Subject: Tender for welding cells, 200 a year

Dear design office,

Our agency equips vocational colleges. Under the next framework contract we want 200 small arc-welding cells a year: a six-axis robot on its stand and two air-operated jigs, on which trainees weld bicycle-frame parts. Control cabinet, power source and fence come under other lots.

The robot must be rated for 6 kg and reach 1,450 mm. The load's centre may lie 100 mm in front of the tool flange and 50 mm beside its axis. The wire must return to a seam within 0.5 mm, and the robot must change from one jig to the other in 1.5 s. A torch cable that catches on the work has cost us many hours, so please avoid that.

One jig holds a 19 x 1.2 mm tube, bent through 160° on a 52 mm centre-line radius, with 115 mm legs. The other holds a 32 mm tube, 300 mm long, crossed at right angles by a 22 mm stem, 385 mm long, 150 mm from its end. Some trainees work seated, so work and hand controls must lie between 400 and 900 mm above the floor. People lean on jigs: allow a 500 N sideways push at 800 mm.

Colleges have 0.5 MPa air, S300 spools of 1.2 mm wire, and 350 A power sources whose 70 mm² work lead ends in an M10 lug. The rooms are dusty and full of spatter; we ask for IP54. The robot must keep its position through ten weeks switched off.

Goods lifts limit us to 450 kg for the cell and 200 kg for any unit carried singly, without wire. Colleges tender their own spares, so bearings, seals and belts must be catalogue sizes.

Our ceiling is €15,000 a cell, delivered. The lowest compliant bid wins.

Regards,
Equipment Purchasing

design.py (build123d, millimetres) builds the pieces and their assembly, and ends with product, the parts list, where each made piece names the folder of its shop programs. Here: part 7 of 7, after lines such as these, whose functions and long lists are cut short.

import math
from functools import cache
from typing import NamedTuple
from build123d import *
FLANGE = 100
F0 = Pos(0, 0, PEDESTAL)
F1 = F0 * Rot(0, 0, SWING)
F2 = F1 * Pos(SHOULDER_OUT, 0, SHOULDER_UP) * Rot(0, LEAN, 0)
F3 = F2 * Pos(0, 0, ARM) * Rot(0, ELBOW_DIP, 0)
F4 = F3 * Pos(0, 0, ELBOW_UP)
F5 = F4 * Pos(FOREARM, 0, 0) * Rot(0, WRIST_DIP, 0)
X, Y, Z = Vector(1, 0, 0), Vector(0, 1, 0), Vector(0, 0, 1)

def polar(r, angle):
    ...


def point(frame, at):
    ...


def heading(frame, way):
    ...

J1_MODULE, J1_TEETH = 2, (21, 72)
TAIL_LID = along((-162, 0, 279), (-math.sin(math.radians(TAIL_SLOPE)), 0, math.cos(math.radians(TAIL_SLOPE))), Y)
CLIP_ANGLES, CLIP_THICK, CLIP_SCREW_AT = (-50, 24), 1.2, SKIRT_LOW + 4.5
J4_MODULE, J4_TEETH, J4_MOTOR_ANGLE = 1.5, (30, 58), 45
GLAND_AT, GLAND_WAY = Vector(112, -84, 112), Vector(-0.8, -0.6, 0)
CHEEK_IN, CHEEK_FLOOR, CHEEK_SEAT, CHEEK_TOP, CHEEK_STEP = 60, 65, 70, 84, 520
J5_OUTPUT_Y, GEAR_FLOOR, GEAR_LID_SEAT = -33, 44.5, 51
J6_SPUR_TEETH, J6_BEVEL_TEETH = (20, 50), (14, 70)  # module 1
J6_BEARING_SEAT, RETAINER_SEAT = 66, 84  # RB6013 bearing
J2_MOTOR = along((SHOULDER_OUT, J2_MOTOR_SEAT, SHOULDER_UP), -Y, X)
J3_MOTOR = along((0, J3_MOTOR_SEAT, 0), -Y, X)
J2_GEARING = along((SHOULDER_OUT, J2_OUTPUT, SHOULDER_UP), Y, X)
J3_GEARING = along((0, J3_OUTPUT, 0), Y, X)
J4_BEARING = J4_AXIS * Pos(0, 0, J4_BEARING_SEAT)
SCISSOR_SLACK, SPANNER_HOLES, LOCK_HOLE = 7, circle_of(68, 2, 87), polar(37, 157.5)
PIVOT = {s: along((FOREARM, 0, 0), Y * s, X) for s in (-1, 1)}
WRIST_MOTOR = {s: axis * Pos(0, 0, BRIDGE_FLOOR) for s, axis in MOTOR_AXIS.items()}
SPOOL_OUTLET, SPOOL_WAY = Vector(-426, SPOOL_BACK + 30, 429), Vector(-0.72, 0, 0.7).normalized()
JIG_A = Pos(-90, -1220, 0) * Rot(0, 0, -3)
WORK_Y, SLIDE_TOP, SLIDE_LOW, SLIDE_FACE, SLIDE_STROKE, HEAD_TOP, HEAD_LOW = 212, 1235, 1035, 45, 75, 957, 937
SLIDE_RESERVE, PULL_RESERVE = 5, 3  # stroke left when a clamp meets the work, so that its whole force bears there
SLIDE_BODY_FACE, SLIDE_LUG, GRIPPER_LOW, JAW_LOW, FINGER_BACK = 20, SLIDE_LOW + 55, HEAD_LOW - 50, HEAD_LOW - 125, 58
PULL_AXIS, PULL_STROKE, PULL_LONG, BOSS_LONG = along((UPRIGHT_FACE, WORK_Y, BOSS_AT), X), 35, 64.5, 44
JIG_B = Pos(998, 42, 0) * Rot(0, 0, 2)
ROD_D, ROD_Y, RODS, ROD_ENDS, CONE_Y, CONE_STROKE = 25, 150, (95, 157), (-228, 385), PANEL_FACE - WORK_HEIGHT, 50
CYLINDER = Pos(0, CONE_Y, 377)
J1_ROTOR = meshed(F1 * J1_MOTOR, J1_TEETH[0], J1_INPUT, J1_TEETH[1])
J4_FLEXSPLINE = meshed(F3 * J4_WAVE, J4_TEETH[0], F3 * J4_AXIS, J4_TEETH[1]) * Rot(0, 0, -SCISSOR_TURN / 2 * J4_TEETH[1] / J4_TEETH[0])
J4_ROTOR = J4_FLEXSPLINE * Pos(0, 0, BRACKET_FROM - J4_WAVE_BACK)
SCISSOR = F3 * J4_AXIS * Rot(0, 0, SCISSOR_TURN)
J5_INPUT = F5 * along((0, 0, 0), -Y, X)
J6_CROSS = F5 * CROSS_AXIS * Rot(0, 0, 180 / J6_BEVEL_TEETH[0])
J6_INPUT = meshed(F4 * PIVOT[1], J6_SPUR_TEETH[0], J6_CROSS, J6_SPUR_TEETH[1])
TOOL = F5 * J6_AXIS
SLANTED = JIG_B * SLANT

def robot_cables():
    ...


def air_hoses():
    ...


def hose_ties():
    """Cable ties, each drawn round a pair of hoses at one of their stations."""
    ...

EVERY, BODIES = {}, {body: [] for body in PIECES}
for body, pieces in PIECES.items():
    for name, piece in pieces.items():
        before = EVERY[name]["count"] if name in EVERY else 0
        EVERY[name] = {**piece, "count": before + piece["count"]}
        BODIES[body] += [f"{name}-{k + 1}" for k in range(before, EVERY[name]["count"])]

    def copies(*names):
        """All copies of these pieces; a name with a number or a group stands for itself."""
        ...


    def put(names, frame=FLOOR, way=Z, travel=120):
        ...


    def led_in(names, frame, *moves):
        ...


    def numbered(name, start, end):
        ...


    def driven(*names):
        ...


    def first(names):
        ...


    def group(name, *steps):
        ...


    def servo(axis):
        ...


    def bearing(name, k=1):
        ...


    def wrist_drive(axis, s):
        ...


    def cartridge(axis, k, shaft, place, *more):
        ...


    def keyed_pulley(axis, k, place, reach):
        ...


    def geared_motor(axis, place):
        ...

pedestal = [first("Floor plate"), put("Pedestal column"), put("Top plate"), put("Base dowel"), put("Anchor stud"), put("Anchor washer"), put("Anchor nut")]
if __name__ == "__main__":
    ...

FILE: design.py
    base = [
        group("J1 reducer", first("J1 reducer carrier, J1 reducer case, J1 reducer input"), put("J1 O-ring", travel=30), put("J1 centre gear"), *driven("J1 gear screw"), put(bearing("J1 gear bearing"), travel=20)),
        group("turret", first("Turret"), put("Sleeve seal", way=-Z), put("@J1 reducer", way=-Z), *driven("J1 case screw"), put("J1 drain plug", F1, Y, 12)),
        group("plugs", first("Plug plate"), put("Standoff", F0, Y, 20), put("Weld socket", F0, Y, 40), put("Weld socket nut", F0, -Y, 30), put("Gas inlet", F0, Y, 30), put("Gas inlet nut", F0, -Y, 20),
              put("Panel socket, Plug hood", F0, Y, 40), put("Signal socket, Signal hood", F0, Y, 40), *driven("Socket screw"), put("Battery board", F0, -Y, 40), *driven("Board screw")),
        group("base", first("Base"), put("Stop pin", travel=50), put("Stop set screw", F0, Y, 25), put("Stop buffer", travel=50), put("J1 grease nipple", F0, -X, 20), put("Carrier O-ring, Grease port O-ring"), put("@turret"), *driven("J1 carrier screw"), put("Sleeve O-ring", way=-Z), put("Cable sleeve", way=-Z, travel=230),
              *driven("Sleeve screw"), put("Sleeve liner-1", way=-Z, travel=80), put("Sleeve liner-2", travel=72), put("Earth lug", way=-Z), put("Earth lock washer", way=-Z), *driven("Earth screw"),
              put("Base harness insert", way=-Z), put("Base harness saddle", way=-Z), *driven("Base saddle screw"), put("@plugs", F0, Y, 60), *driven("Plug plate screw")),
        put("@base"), put("Base washer", travel=20), *driven("Base bolt"), put("Base nut", way=-Z, travel=30)]
    shoulder = [
        put("Turret harness insert", F1, Y, 200), put("Turret harness saddle", F1, Y, 200), *driven("Turret saddle screw"),
        group("well cover", first("Well cover"), put("Well grommet", F1, -X, 20)), put("@well cover", F1, Y, 160), *driven("Well cover screw"), put("Zero plate", travel=20), *driven("Zero plate screw"),
        group("J1 motor", servo("J1"), put("J1 motor O-ring", way=-Z, travel=50), put("J1 pinion", way=-Z, travel=50), put("J1 pinion set screw", J1_ROTOR, X, 10)), put("@J1 motor", travel=450), *driven("J1 motor screw"),
        group("J2 reducer", first("J2 reducer case, J2 reducer carrier"), put("J2 O-ring", F1, Y, 30), put("J2 dowel", F1, -Y, 20)), put("@J2 reducer", F1, -Y, 60), *driven("J2 case screw"),
        put("J2 drain plug", F1, Y, 12), geared_motor("J2", F1 * J2_MOTOR), put("@J2 motor", F1, Y, 180), *driven("J2 motor screw"),
        group("tail cover", first("Tail cover"), put("Turret plug block", F1 * TAIL_LID, -Z, 20), *driven("Turret block screw")), put("@tail cover", F1 * TAIL_LID, Z, 40), *driven("Tail cover screw"),
        put("Conduit swivel", F1, -Y, 30), put("Angled conduit fitting", F1, -Y, 30), put("Blind plug", F1, -Y, 12), *(put(f"P-clip-{k + 1}", F1, (*polar(1, a), 0), 30) for k, a in enumerate(CLIP_ANGLES)), *driven("Side clip screw", "Front clip screw"),
        put("Lower arm", F1, -Y, 80), put("J2 output washer", F1, -Y, 30), *driven("J2 output screw")]
    elbow = [
        group("J3 reducer", first("J3 reducer case, J3 reducer carrier"), put("J3 O-ring", F3, Y, 30), put("J3 dowel", F3, -Y, 20)), geared_motor("J3", F3 * J3_MOTOR),
        group("scissor", first("J4 scissor gear"), put("Scissor spring", F3, X, 12)),
        group("J4 bearing", first(bearing("J4 bearing")), put("J4 gear", F3, -X, 20), *driven("J4 gear screw"), put("Spring pin", F3, -X, 20),
              {**put("@scissor", F3, -X, 20), "turn": {"at": list(SCISSOR.position), "axis": list(heading(SCISSOR, Z)), "angle": SCISSOR_SLACK}}, put("Scissor screw", F3, -X, 20)),
        group("gear cup", first("Gear cup"), put("Gear cup seal", F3, -X, 10)),
        group("J4 motor", servo("J4"), put("J4 wave generator", F3, X, 30), *driven("J4 generator screw")),
        group("J4 drive", first("J4 circular spline, J4 flexspline"), put("J4 pinion", F3, X, 20), *driven("J4 pinion screw"), put("J4 bracket", F3, -X, 40), *driven("J4 reducer screw"),
              put("@J4 motor", F3, -X, 50), *driven("J4 motor screw"), put("Pinion hood", F3, X, 40), *driven("Hood screw")),
        group("elbow", first("Elbow housing"), put("@J3 reducer", F3, -Y, 70), *driven("J3 case screw"), put("J3 drain plug, J4 drain plug", F3, Y, 12), put("@J3 motor", F3, Y, 100), *driven("J3 motor screw"),
              put("J4 bracket dowel", F3, Y, 30), put("@J4 drive", F3, Y, 130), *driven("J4 bracket screw"), put("@gear cup", F3, X), put("@J4 bearing", F3, X), *driven("J4 bearing screw"), put("Gear cup plug", F3, -X, 10),
              put("J4 seal", F3, X, 30), put("J4 hub", F3, X, 30), *driven("J4 hub screw"), put("Lead carrier", F3, -X, 280), put("Carrier ring", F3, X, 20), put("Carrier ring screw", F3, X, 20),
              put("Cable bush", F3, Y, 20), put("Far cover", F3, Y, 20), *driven("Far cover screw"),
              put("Cable guide", F3, -X, 160), put("Cable guide washer", F3, -X, 10), *driven("Cable guide screw"), put("Guide bush", F3, -X, 12), put("Elbow plug block", F3, -Y, 60), *driven("Elbow block screw"),
              put("Elbow grease nipple", F3, -Y, 40), put("Web cover", F3, -Y, 60), *driven("Web cover screw"), put("Straight conduit fitting", F3, GLAND_WAY, 30), put("Elbow lid", F3, -Y, 40), *driven("Elbow lid screw")),
        put("@elbow", F2, Y, 80), put("J3 output washer", F2, -Y, 30), *driven("J3 output screw"), put("Arm grease nipple", F2, -Y, 20), put("Conduit saddle", F2, -Y, 30), put("Saddle washer", F2, -Y, 52), *driven("Saddle screw"), put("Conduit cap", F2, -Y, 30), put("Conduit cap screw", F2, -Y, 36)]

    wrist = [
        put("Forearm", F4, X, 40), led_in(numbered("Forearm screw", 1, 4), F4, (210, 0, 0), (0, 0, 120)), led_in(numbered("Forearm screw", 5, 10), F4, (70, 0, 0), (0, 0, -120)), put("Blanking plug", F4, X, 12),
        group("J6 output", first("J6 output shaft"), put("J6 liner", F5, -X, 50), put(bearing("J6 bearing"), F5, -X, 70), put("Ring gear shim", F5, -X, 60), put("Bevel ring", F5, -X, 60), *driven("Ring gear screw"), put("Flange dowel", F5, X, 12)),
        group("cross shaft", first("Bevel pinion"), put(bearing("Cross bearing"), F5, Y, 30), put("Wheel key", J6_CROSS, X, 5), put("J6 wheel", F5, Y, 30)),
        group("gear lid", first("Gear lid"), put("Cross shim-2", F5, -Y, 20), put(bearing("Cross bearing", 2), F5, -Y, 20), put(bearing("J5 support bearing"), F5, -Y, 20), *driven("J6 grease plug")),
        group("retainer", first("J6 retainer"), put("J6 seal", F5, X, 20)),
        group("wrist", first("Wrist housing"), put("J5 circular spline, J5 flexspline", F5, -Y, 50), put("J5 output screw", F5, Y, 100), put("Wrist cap", F5, Y, 30), put("Liner bush", F5, X, 80), put("Liner seal", F5, X, 80),
              put("Cross shim-1, Gear lid dowel", F5, Y, 30), put("@cross shaft", F5, Y, 50), put("@gear lid", F5, Y, 20), *driven("Gear lid screw"), put("@J6 output", F5, X, 90), put("@retainer", F5, X, 40), *driven("Retainer screw"),
              put("J6 drain plug", F5, -Z, 12)),
        put("@wrist", F4, X, 160), cartridge("J5", 1, "J5 shaft", J5_INPUT, put("J5 wave generator", J5_INPUT, -Z, 20), *driven("J5 generator screw")), put("@J5 cartridge", J5_INPUT, Z, 50), *driven("J5 case screw"),
        cartridge("J6", 2, "J6 pinion shaft", J6_INPUT), put("@J6 cartridge", J6_INPUT, Z, 50),
        *driven("J6 sleeve screw"), *keyed_pulley("J5", 1, J5_INPUT, 16), *keyed_pulley("J6", 2, J6_INPUT, 32),
        *wrist_drive("J5", -1), *wrist_drive("J6", 1), put("Near cheek cover", F4, -Y, 30), put("Far cheek cover", F4, Y, 30), *driven("Near cover screw", "Far cheek screw")]
    welding_set = [
        put("Torch adapter", TOOL, Z, 30), *driven("Flange screw"), put("Torch bar dowel", TOOL, -Y, 20),
        group("torch mount", first("Torch clamp"), put("Torch clamp dowel", TOOL, -Y, 20), put("Torch dowel", TOOL, Z, 20), put("Torch bar", TOOL, -Y, 20), *driven("Torch clamp screw")), put("@torch mount", TOOL, -Y, 30), *driven("Torch bar screw"),
        put("Torch cable end, Torch body, Torch insulator, Shock sensor, Sensor boot, Neck nut, Torch neck, Contact tip, Gas nozzle", TOOL, Z, 130), *driven("Pinch screw"),
        put("Feeder shelf", F3, -X, 60), *driven("Shelf screw"), put("Feeder case, Feeder door, Feeder latch, Feeder connector", F3, Z, 60), *driven("Feeder screw"), put("Feeder liner guard", F3, -X, 30),
        group("spool", first("Spool arm"), put("Spool hood, Spool lid", F1, Y, 20), *driven("Spool screw"), put("Spool liner guard", F1, SPOOL_WAY, 30)), put("@spool", F1, Y, 60), *driven("Spool arm screw")]
    large_jig = [
        group("carriage", first("Carriage plate"), put("Carriage bar", JIG_A, -X, 20), *driven("Carriage screw")),
        group("clamp head", first("Slide plate"), put("Head plate", way=-Z, travel=20), *driven("Head plate screw"), put("Gripper, Gripper sensor", way=-Z, travel=20), *driven("Gripper screw"), put("Finger", JIG_A, X, 40), *driven("Finger screw")),
        group("cross arm", first("Cross arm"), put("Arm block", JIG_A, X, 20), *driven("Arm block screw"), put("Arm strip", travel=20), *driven("Strip screw"), put("Slide body, Slide table", JIG_A, X, 20), *driven("Slide screw"),
              put("@clamp head", JIG_A, X, 120), *driven("Slide plate screw")),
        group("tube clamp", first("Clamp bar"), put("Pad stud", JIG_A, X, 40), put("Clamp pad", JIG_A, -X, 20)),
        group("upright", first("Upright foot"), put("Air inlet", travel=20), put("Upright", JIG_A, X, 20), *driven("Upright screw"), put("Upright gusset", JIG_A, -X, 130), *driven("Gusset screw", "Near gusset screw", "Far gusset screw"),
              put("Peg, Centre boss", JIG_A, X, 20), *driven("Peg screw", "Boss screw"), put("Pull cylinder, Pull rod", JIG_A, -X, 80), *driven("Pull cylinder screw"),
              put("Return shoe", JIG_A, -X, 30), put("Shoe washer", JIG_A, -X, 10), *driven("Shoe screw"), put("Bent tube", JIG_A, X, 70),
              put("@tube clamp", JIG_A, X, 50), *driven("Clamp bar screw")),
        group("valve post", first("Valve post"), put("Post foot", way=-Z, travel=20), *driven("Post screw"), *(put(f"Hand valve-{k}, Hand valve lever-{k}, Hand valve silencer-{2 * k - 1}, Hand valve silencer-{2 * k}", JIG_A, -Y, 20) for k in (1, 2, 3)), *driven("Valve screw")),
        group("large jig", first("Frame pad"), put("Frame leg"), put("Long rail", travel=300), put("Short rail", travel=300), put("Long top rail"), put("Short top rail"), put("Table"), *driven("Table screw"), put("Sub plate"), *driven("Sub plate screw"),
              put("@upright"), *driven("Upright foot screw"), put("Column foot"), *driven("Column foot screw"), put("Column"), put("Column set screw", JIG_A, X, 12), put("@carriage", travel=870),
              *(put(f"Carriage set screw-{k}, Carriage set screw-{k + 1}", JIG_A, Y * s, 16) for k, s in ((1, -1), (3, 1))), put("@cross arm", travel=380), put("Arm set screw", JIG_A, X, 14), put("Top tie"), *driven("Tie screw"),
              put("Air manifold"), *driven("Manifold screw"), put("@valve post", JIG_A, X, 150), *driven("Post foot screw")),
        put("@large jig")]
    small_jig = [
        group("cylinder arm", first("Cylinder arm"), put("Arm cleat", SLANTED, Z, 20), *driven("Cleat screw")),
        group("guide", first("Rod holder"), put("Guide rod", SLANTED, Z, 240), put("Rod set screw", SLANTED, Y, 16), put("End block", SLANTED, -Y, 30), put("End cap", SLANTED, Y, 30), *driven("End cap screw"),
              put("@cylinder arm", SLANTED, Z, 40), *driven("End block screw"), put("Cylinder barrel, Cylinder rod", SLANTED, Z, 140), put("Cone", SLANTED, -Z, 20)),
        group("end stop", first("End stop"), put("Return bar", SLANTED, Z, 20), *driven("Return bar screw")),
        group("panel", first("Panel"), put("Locator, Vee block, Tube rest, Brace", JIG_B, -Y, 30), put("@end stop", JIG_B, -Y, 80), put("Stack block", JIG_B, -Y, 110),
              *driven("Locator screw", "Vee screw", "Rest screw", "Stack screw", "Brace screw"), put("Return washer-1", SLANTED, Z, 10), *driven("Return screw"),
              put("Return washer-2", SLANTED, -Z, 22), put("Return nut", SLANTED, -Z, 20), put("Panel valve, Panel valve lever, Panel valve silencer", JIG_B, -Y, 30),
              *driven("Panel valve screw"), put("@guide", JIG_B, Y, 140), *driven("Holder screw")),
        group("small jig", first("Stand base"), put("Stand post"), put("Stand gusset", travel=460), put("Stand cap"), put("Air filter"), *driven("Filter screw"), put("Deck"), *driven("Deck screw"), put("@panel"),
              *driven("Panel screw", "Brace foot screw")),
        put("@small jig")]

    # ------------------------------------------------------------ joints, gearing and drives
    def hinge(name, on, moves, place, span=None):
        return {"name": name, "type": "hinge", "on": on, "moves": moves, "at": list(place.position), "axis": list(heading(place, Z)), **({"range": span} if span else {})}

    def slide(name, place, span):
        return {"name": name, "type": "slide", "on": "floor", "moves": name, "at": list(place.position), "axis": list(heading(place, Z)), "range": span}

    def couple(follows, drive, ratio, between, **words):
        return {"follows": follows, "drive": drive, "ratio": ratio, "between": copies(*between), **words}

    def belted(axis):
        return {"follows": f"{axis} rotor", "drive": f"{axis} input", "between": copies(f"{axis} motor pulley", f"{axis} pulley"), "belt": f"{axis} belt-1"}

    def drive(axis, rated, peak, speed, **words):
        return {"joint": axis, "by": copies(f"{axis} stator", f"{axis} rotor"), "rated": rated, "peak": peak, "speed": speed, "brake": True, **words}

    def air_drive(joint, by, piston, piston_rod=0):
        newtons = round(0.5 * math.pi * (piston ** 2 - piston_rod ** 2) / 4)
        return {"joint": joint, "by": copies(*by), "rated": round(0.7 * newtons), "peak": newtons, "speed": 200}

    def taught(*angles):
        return {f"J{k}": angle for k, angle in enumerate(angles, 1)}

    def joined(kind, one, *others):
        return [[one, other, kind] for other in copies(*others)]

    def in_pairs(kind, ones, others):
        return [[one, other, kind] for one, other in zip(copies(ones), copies(others))]

    PRESS_LIFT, CLAMP_LIFT = SLIDE_STROKE - SLIDE_RESERVE, PULL_STROKE - PULL_RESERVE
    LEG_RAILS = [(1, 1, 1), (2, 2, 1), (3, 1, 2), (4, 2, 2)]
    product = {
        "name": "Six-axis arc-welding robot with pedestal and two jigs",
        "yearly": 200,
        "pieces": {name: {**({} if "bought" in piece else {"folder": name.lower().replace(" ", "_")}), **{key: value for key, value in piece.items() if key != "count"}} for name, piece in EVERY.items()},
        "bodies": BODIES,
        # The liner is held by retaining compound; the gear cup and the pinion's hood are bonded with sealant. O-rings lie in grooves, and bearing rings that are not named here lie against shoulders.
        # Set screws and the screws of turning pieces take thread locker, and plugs and grease nipples thread sealant; neither is listed, nor are most press fits of bearings
        "joins": [
            *joined("weld", "Pedestal column-1", "Floor plate", "Top plate"), *in_pairs("weld", "Frame leg", "Frame pad"), *joined("weld", "Stand post-1", "Stand base", "Stand cap", "Stand gusset"), *joined("weld", "Stand base-1", "Stand gusset"),
            *(join for leg, long, short in LEG_RAILS for join in joined("weld", f"Frame leg-{leg}", f"Long rail-{long}", f"Long top rail-{long}", f"Short rail-{short}", f"Short top rail-{short}")),
            *joined("press", "Top plate-1", "Base dowel"), *joined("press", "Plug plate-1", "Standoff"), *joined("press", "Turret-1", "Sleeve seal", "J1 gear bearing outer ring"), *joined("press", "Elbow housing-1", "J4 seal"),
            *joined("press", "J6 retainer-1", "J6 seal"), *joined("press", "J6 output shaft-1", "Flange dowel"), *joined("snap", "Forearm-1", "Blanking plug"), *joined("clamp", "Torch clamp-1", "Torch insulator"),
            *joined("press", "Elbow housing-1", "Cable bush", "J4 bracket dowel"), *joined("press", "Gear lid-1", "J5 support bearing outer ring"), *joined("press", "Bevel pinion-1", "J6 wheel"),
            *joined("press", "Cable guide-1", "Guide bush"), *joined("press", "Wrist housing-1", "Liner seal"), *joined("glue", "J6 output shaft-1", "J6 liner"), *joined("rests", "Bent tube-1", "Peg-1"),
            *joined("press", "Stop pin-1", "Stop buffer"), *joined("glue", "Cable sleeve-1", "Sleeve liner"), *joined("press", "J1 centre gear-1", "J1 gear bearing inner ring"),
            *joined("snap", "Well cover-1", "Well grommet"), *joined("snap", "Spool hood-1", "Spool lid"), *joined("snap", "Conduit swivel-1", "Angled conduit fitting"), *joined("press", "J2 reducer carrier-1", "J2 dowel"), *joined("press", "J3 reducer carrier-1", "J3 dowel"),
            *joined("press", "Gear cup-1", "Gear cup seal"), *joined("press", "J5 sleeve-1", "Input shaft seal-1"), *joined("press", "J6 sleeve-1", "Input shaft seal-2"),
            *joined("glue", "Elbow housing-1", "Gear cup"), *joined("glue", "Gear cup-1", "Pinion hood"), *joined("press", "J4 gear-1", "Spring pin"), *joined("press", "Wrist housing-1", "Gear lid dowel", "Wrist cap"),
            *joined("press", "Torch adapter-1", "Torch bar dowel"), *joined("press", "Torch clamp-1", "Torch clamp dowel", "Torch dowel"), *joined("press", "Upright-1", "Return shoe"),
            *joined("clamp", "End block-1", "Guide rod")],
        # Each axis has a pair of notches at its zero. J1 has a stop pin just past its range; the cabinet limits every axis, and keeps the links clear of each other and of the jigs, which single ranges can't say
        "joints": [
            hinge("J1", "floor", "turret", F1 * Pos(0, 0, 140), [-255, 85]), hinge("J2", "turret", "arm", F1 * J2_GEARING, [-52, 148]), hinge("J3", "arm", "elbow", F3 * J3_GEARING, [-89, 76]),
            hinge("J4", "elbow", "forearm", F3 * J4_BEARING, [-170, 170]), hinge("J5", "forearm", "wrist", F4 * PIVOT[1], [-182, 48]), hinge("J6", "wrist", "flange", TOOL * Pos(0, 0, J6_BEARING_SEAT), [-360, 360]),
            hinge("J1 input", "turret", "J1 input", F1 * Pos(0, 0, 150)), hinge("J1 rotor", "turret", "J1 rotor", J1_ROTOR), hinge("J2 rotor", "turret", "J2 rotor", F1 * J2_MOTOR), hinge("J3 rotor", "elbow", "J3 rotor", F3 * J3_MOTOR),
            hinge("J4 pinion", "elbow", "J4 pinion", J4_FLEXSPLINE), hinge("J4 rotor", "elbow", "J4 rotor", J4_ROTOR), hinge("J5 input", "forearm", "J5 input", J5_INPUT * Pos(0, 0, CHEEK_IN)),
            hinge("J5 rotor", "forearm", "J5 rotor", F4 * WRIST_MOTOR[-1]), hinge("J6 cross shaft", "wrist", "J6 cross shaft", J6_CROSS * Pos(0, 0, GEAR_FLOOR)),
            hinge("J6 input", "wrist", "J6 input", J6_INPUT * Pos(0, 0, CHEEK_IN)), hinge("J6 rotor", "forearm", "J6 rotor", F4 * WRIST_MOTOR[1]),
            slide("press", JIG_A * Pos(SLIDE_BODY_FACE, WORK_Y, SLIDE_LUG), [0, PRESS_LIFT]), slide("tube clamp", JIG_A * PULL_AXIS, [0, CLAMP_LIFT]), slide("cone", SLANTED * CYLINDER, [0, CONE_STROKE])],
        # The belts are tensioned in the motor plates' slots, and all four pulleys are keyed. The J4 drive is dowelled in the casting, and its scissor gear takes up the play.
        # A gear cutter makes the bevel pair to drawing, and shims set it; with the spur pair J6 has 3 minutes of play, 0.07 mm at the wire.
        "couples": [
            couple("J1 input", "J1", -32.54, ["J1 reducer input", "J1 reducer carrier"], unit=True), couple("J1 rotor", "J1 input", J1_TEETH[1] / J1_TEETH[0], ["J1 pinion", "J1 centre gear"]),
            couple("J2 rotor", "J2", -101, ["J2 reducer input", "J2 reducer carrier"], unit=True), couple("J3 rotor", "J3", 121, ["J3 reducer input", "J3 reducer carrier"], unit=True),
            couple("J4 pinion", "J4", -J4_TEETH[1] / J4_TEETH[0], ["J4 pinion", "J4 gear"]), couple("J4 rotor", "J4 pinion", -50, ["J4 wave generator", "J4 flexspline"], unit=True),
            couple("J5 input", "J5", 50, ["J5 wave generator", "J5 flexspline"], unit=True), belted("J5"),
            couple("J6 cross shaft", "J6", -J6_BEVEL_TEETH[1] / J6_BEVEL_TEETH[0], ["Bevel pinion", "Bevel ring"]), couple("J6 input", "J6 cross shaft", -J6_SPUR_TEETH[1] / J6_SPUR_TEETH[0], ["J6 pinion shaft", "J6 wheel"]), belted("J6")],
        # Rated torque is the lesser of the reducer's rating and motor x ratio x efficiency; peak is each drive's current limit, set by the reducer, at J2 by the arm's screws and at J6 by the cross shaft's bearings.
        #   J1 4.8 x 112 x 0.8; J2 6.4 x 101 x 0.8; J3 the reducer's; J4 21 x 58 / 30 x 0.97; J5 0.32 x 80 x 0.7; J6 0.32 x 40 x 0.8.
        "drives": [
            drive("J1", 420, 1200, 190), drive("J2", 515, 1250, 180), drive("J3", 167, 412, 190), drive("J4", 39.2, 80, 380), drive("J5", 17, 39, 430), drive("J6", 10, 15, 640, **{"with": "J5"}),
            air_drive("press", ["Slide body", "Slide table"], 25), air_drive("tube clamp", ["Pull cylinder", "Pull rod"], 40, 13), air_drive("cone", ["Cylinder barrel", "Cylinder rod"], 20)],
        "tools": [{"on": "J6 output shaft-1", "at": list(point(TOOL, (0, 0, FLANGE))), "payload_kg": 6}],
        # Supply, all from the cabinet through the two panel sockets, the weld socket and the gas inlet on the base:
        #   motor power, 3 x 220 V from six drives: J1 8 A (24 peak) and J2 10.5 A (26) on the 40 A poles, J3 4.5 A (13), J4 2.6 A (8), J5 and J6 0.9 A (2.7) on the 16 A poles, in the orange trunk and leads (J3's two leads, which loop under its motor, are sleeved in black);
        #   the fuses and each drive's overload trip are in the cabinet; each orange lead has an earth core to its motor's frame, and the green and yellow lead earths the base;
        #   brakes, 24 V 3 A in all, one output of each drive, in the same orange leads; the stop button and the shock sensor drop the drives' contactor and the brakes;
        #   encoders, 5 V 0.9 A and serial data to each drive, in the green trunk and leads; their turn counters 3.6 V 0.3 mA from the fused cell on the battery board, by the red lead;
        #   feeder motor 24 V 4 A, its encoder, the gas valve 24 V 0.3 A and the shock sensor's contact, in the green trunk and the grey lead, the contact's on by the thin black wire along the torch cable;
        #   welding current, 350 A at 14 to 34 V from the power source, in the black 70 mm2 lead to the feeder and the torch cable;
        #   it returns through the work and the jig's copper shoe or bar, whose M10 screw or bolt takes the power source's own work lead;
        #   shielding gas, 15 l/min, in the blue line to the feeder's valve and on through the torch cable; the white line takes grease to the J4 gears;
        #   the jigs take air at 0.5 MPa: inlet or filter, hand valve, cylinder, and back through the valve's silencer.
        # The trunks are gripped in the base and on the turret, with 750 mm or more free between the saddles: J1's 170 degrees twist them 230 a metre at most.
        # From the turret's plug block they go on inside the conduit to the elbow's; the leads of J5 and J6 hang in loops for J4's turn and pass it in their carrier.
        # The wire liner is 2,070 mm between its guards, which stand 1,820 apart at most. The torch cable's bow lets it bend on 75 mm or more, three diameters of its core, over all of J5's range.
        "cables": robot_cables() + air_hoses() + hose_ties(),
        "order": pedestal + base + shoulder + elbow + wrist + welding_set + large_jig + small_jig,
        "show": [
            {"move": {"press": PRESS_LIFT, "tube clamp": CLAMP_LIFT, "cone": CONE_STROKE}, "seconds": 0.4},
            {"move": {**taught(2.4, 32.2, 50.2, 42.7, -55.6, 42.6), "press": 0, "tube clamp": 0, "cone": 0}, "seconds": 1.2},
            {"move": taught(2.4, 31.4, 41.8, 37.9, -52.6, 37.9), "seconds": 0.8, "steady": True},
            {"move": taught(-8, 14, 40, 19, -43, 27), "seconds": 0.4},
            {"move": taught(-59, 28, 23, -23, -24, -24), "seconds": 0.8},
            {"move": taught(-67.5, 33.7, 40.5, -52.1, -35.1, -41.1), "seconds": 0.5},
            {"move": taught(-66.3, 40.9, 29, -46.3, -24.3, -32.4), "seconds": 0.8, "steady": True},
            {"move": taught(0, 0, 0, 0, 0, 0), "seconds": 1.2}],
        "stands": False,
        "mounted": copies("Floor plate", "Frame pad", "Stand base", "Anchor stud"),
        # The covers, the gear lid and the J5 and J6 sleeves are bedded in liquid gasket and the leads' openings packed with foam, which are not drawn
        "spec": {"grams": 396000, "ip": 54}}
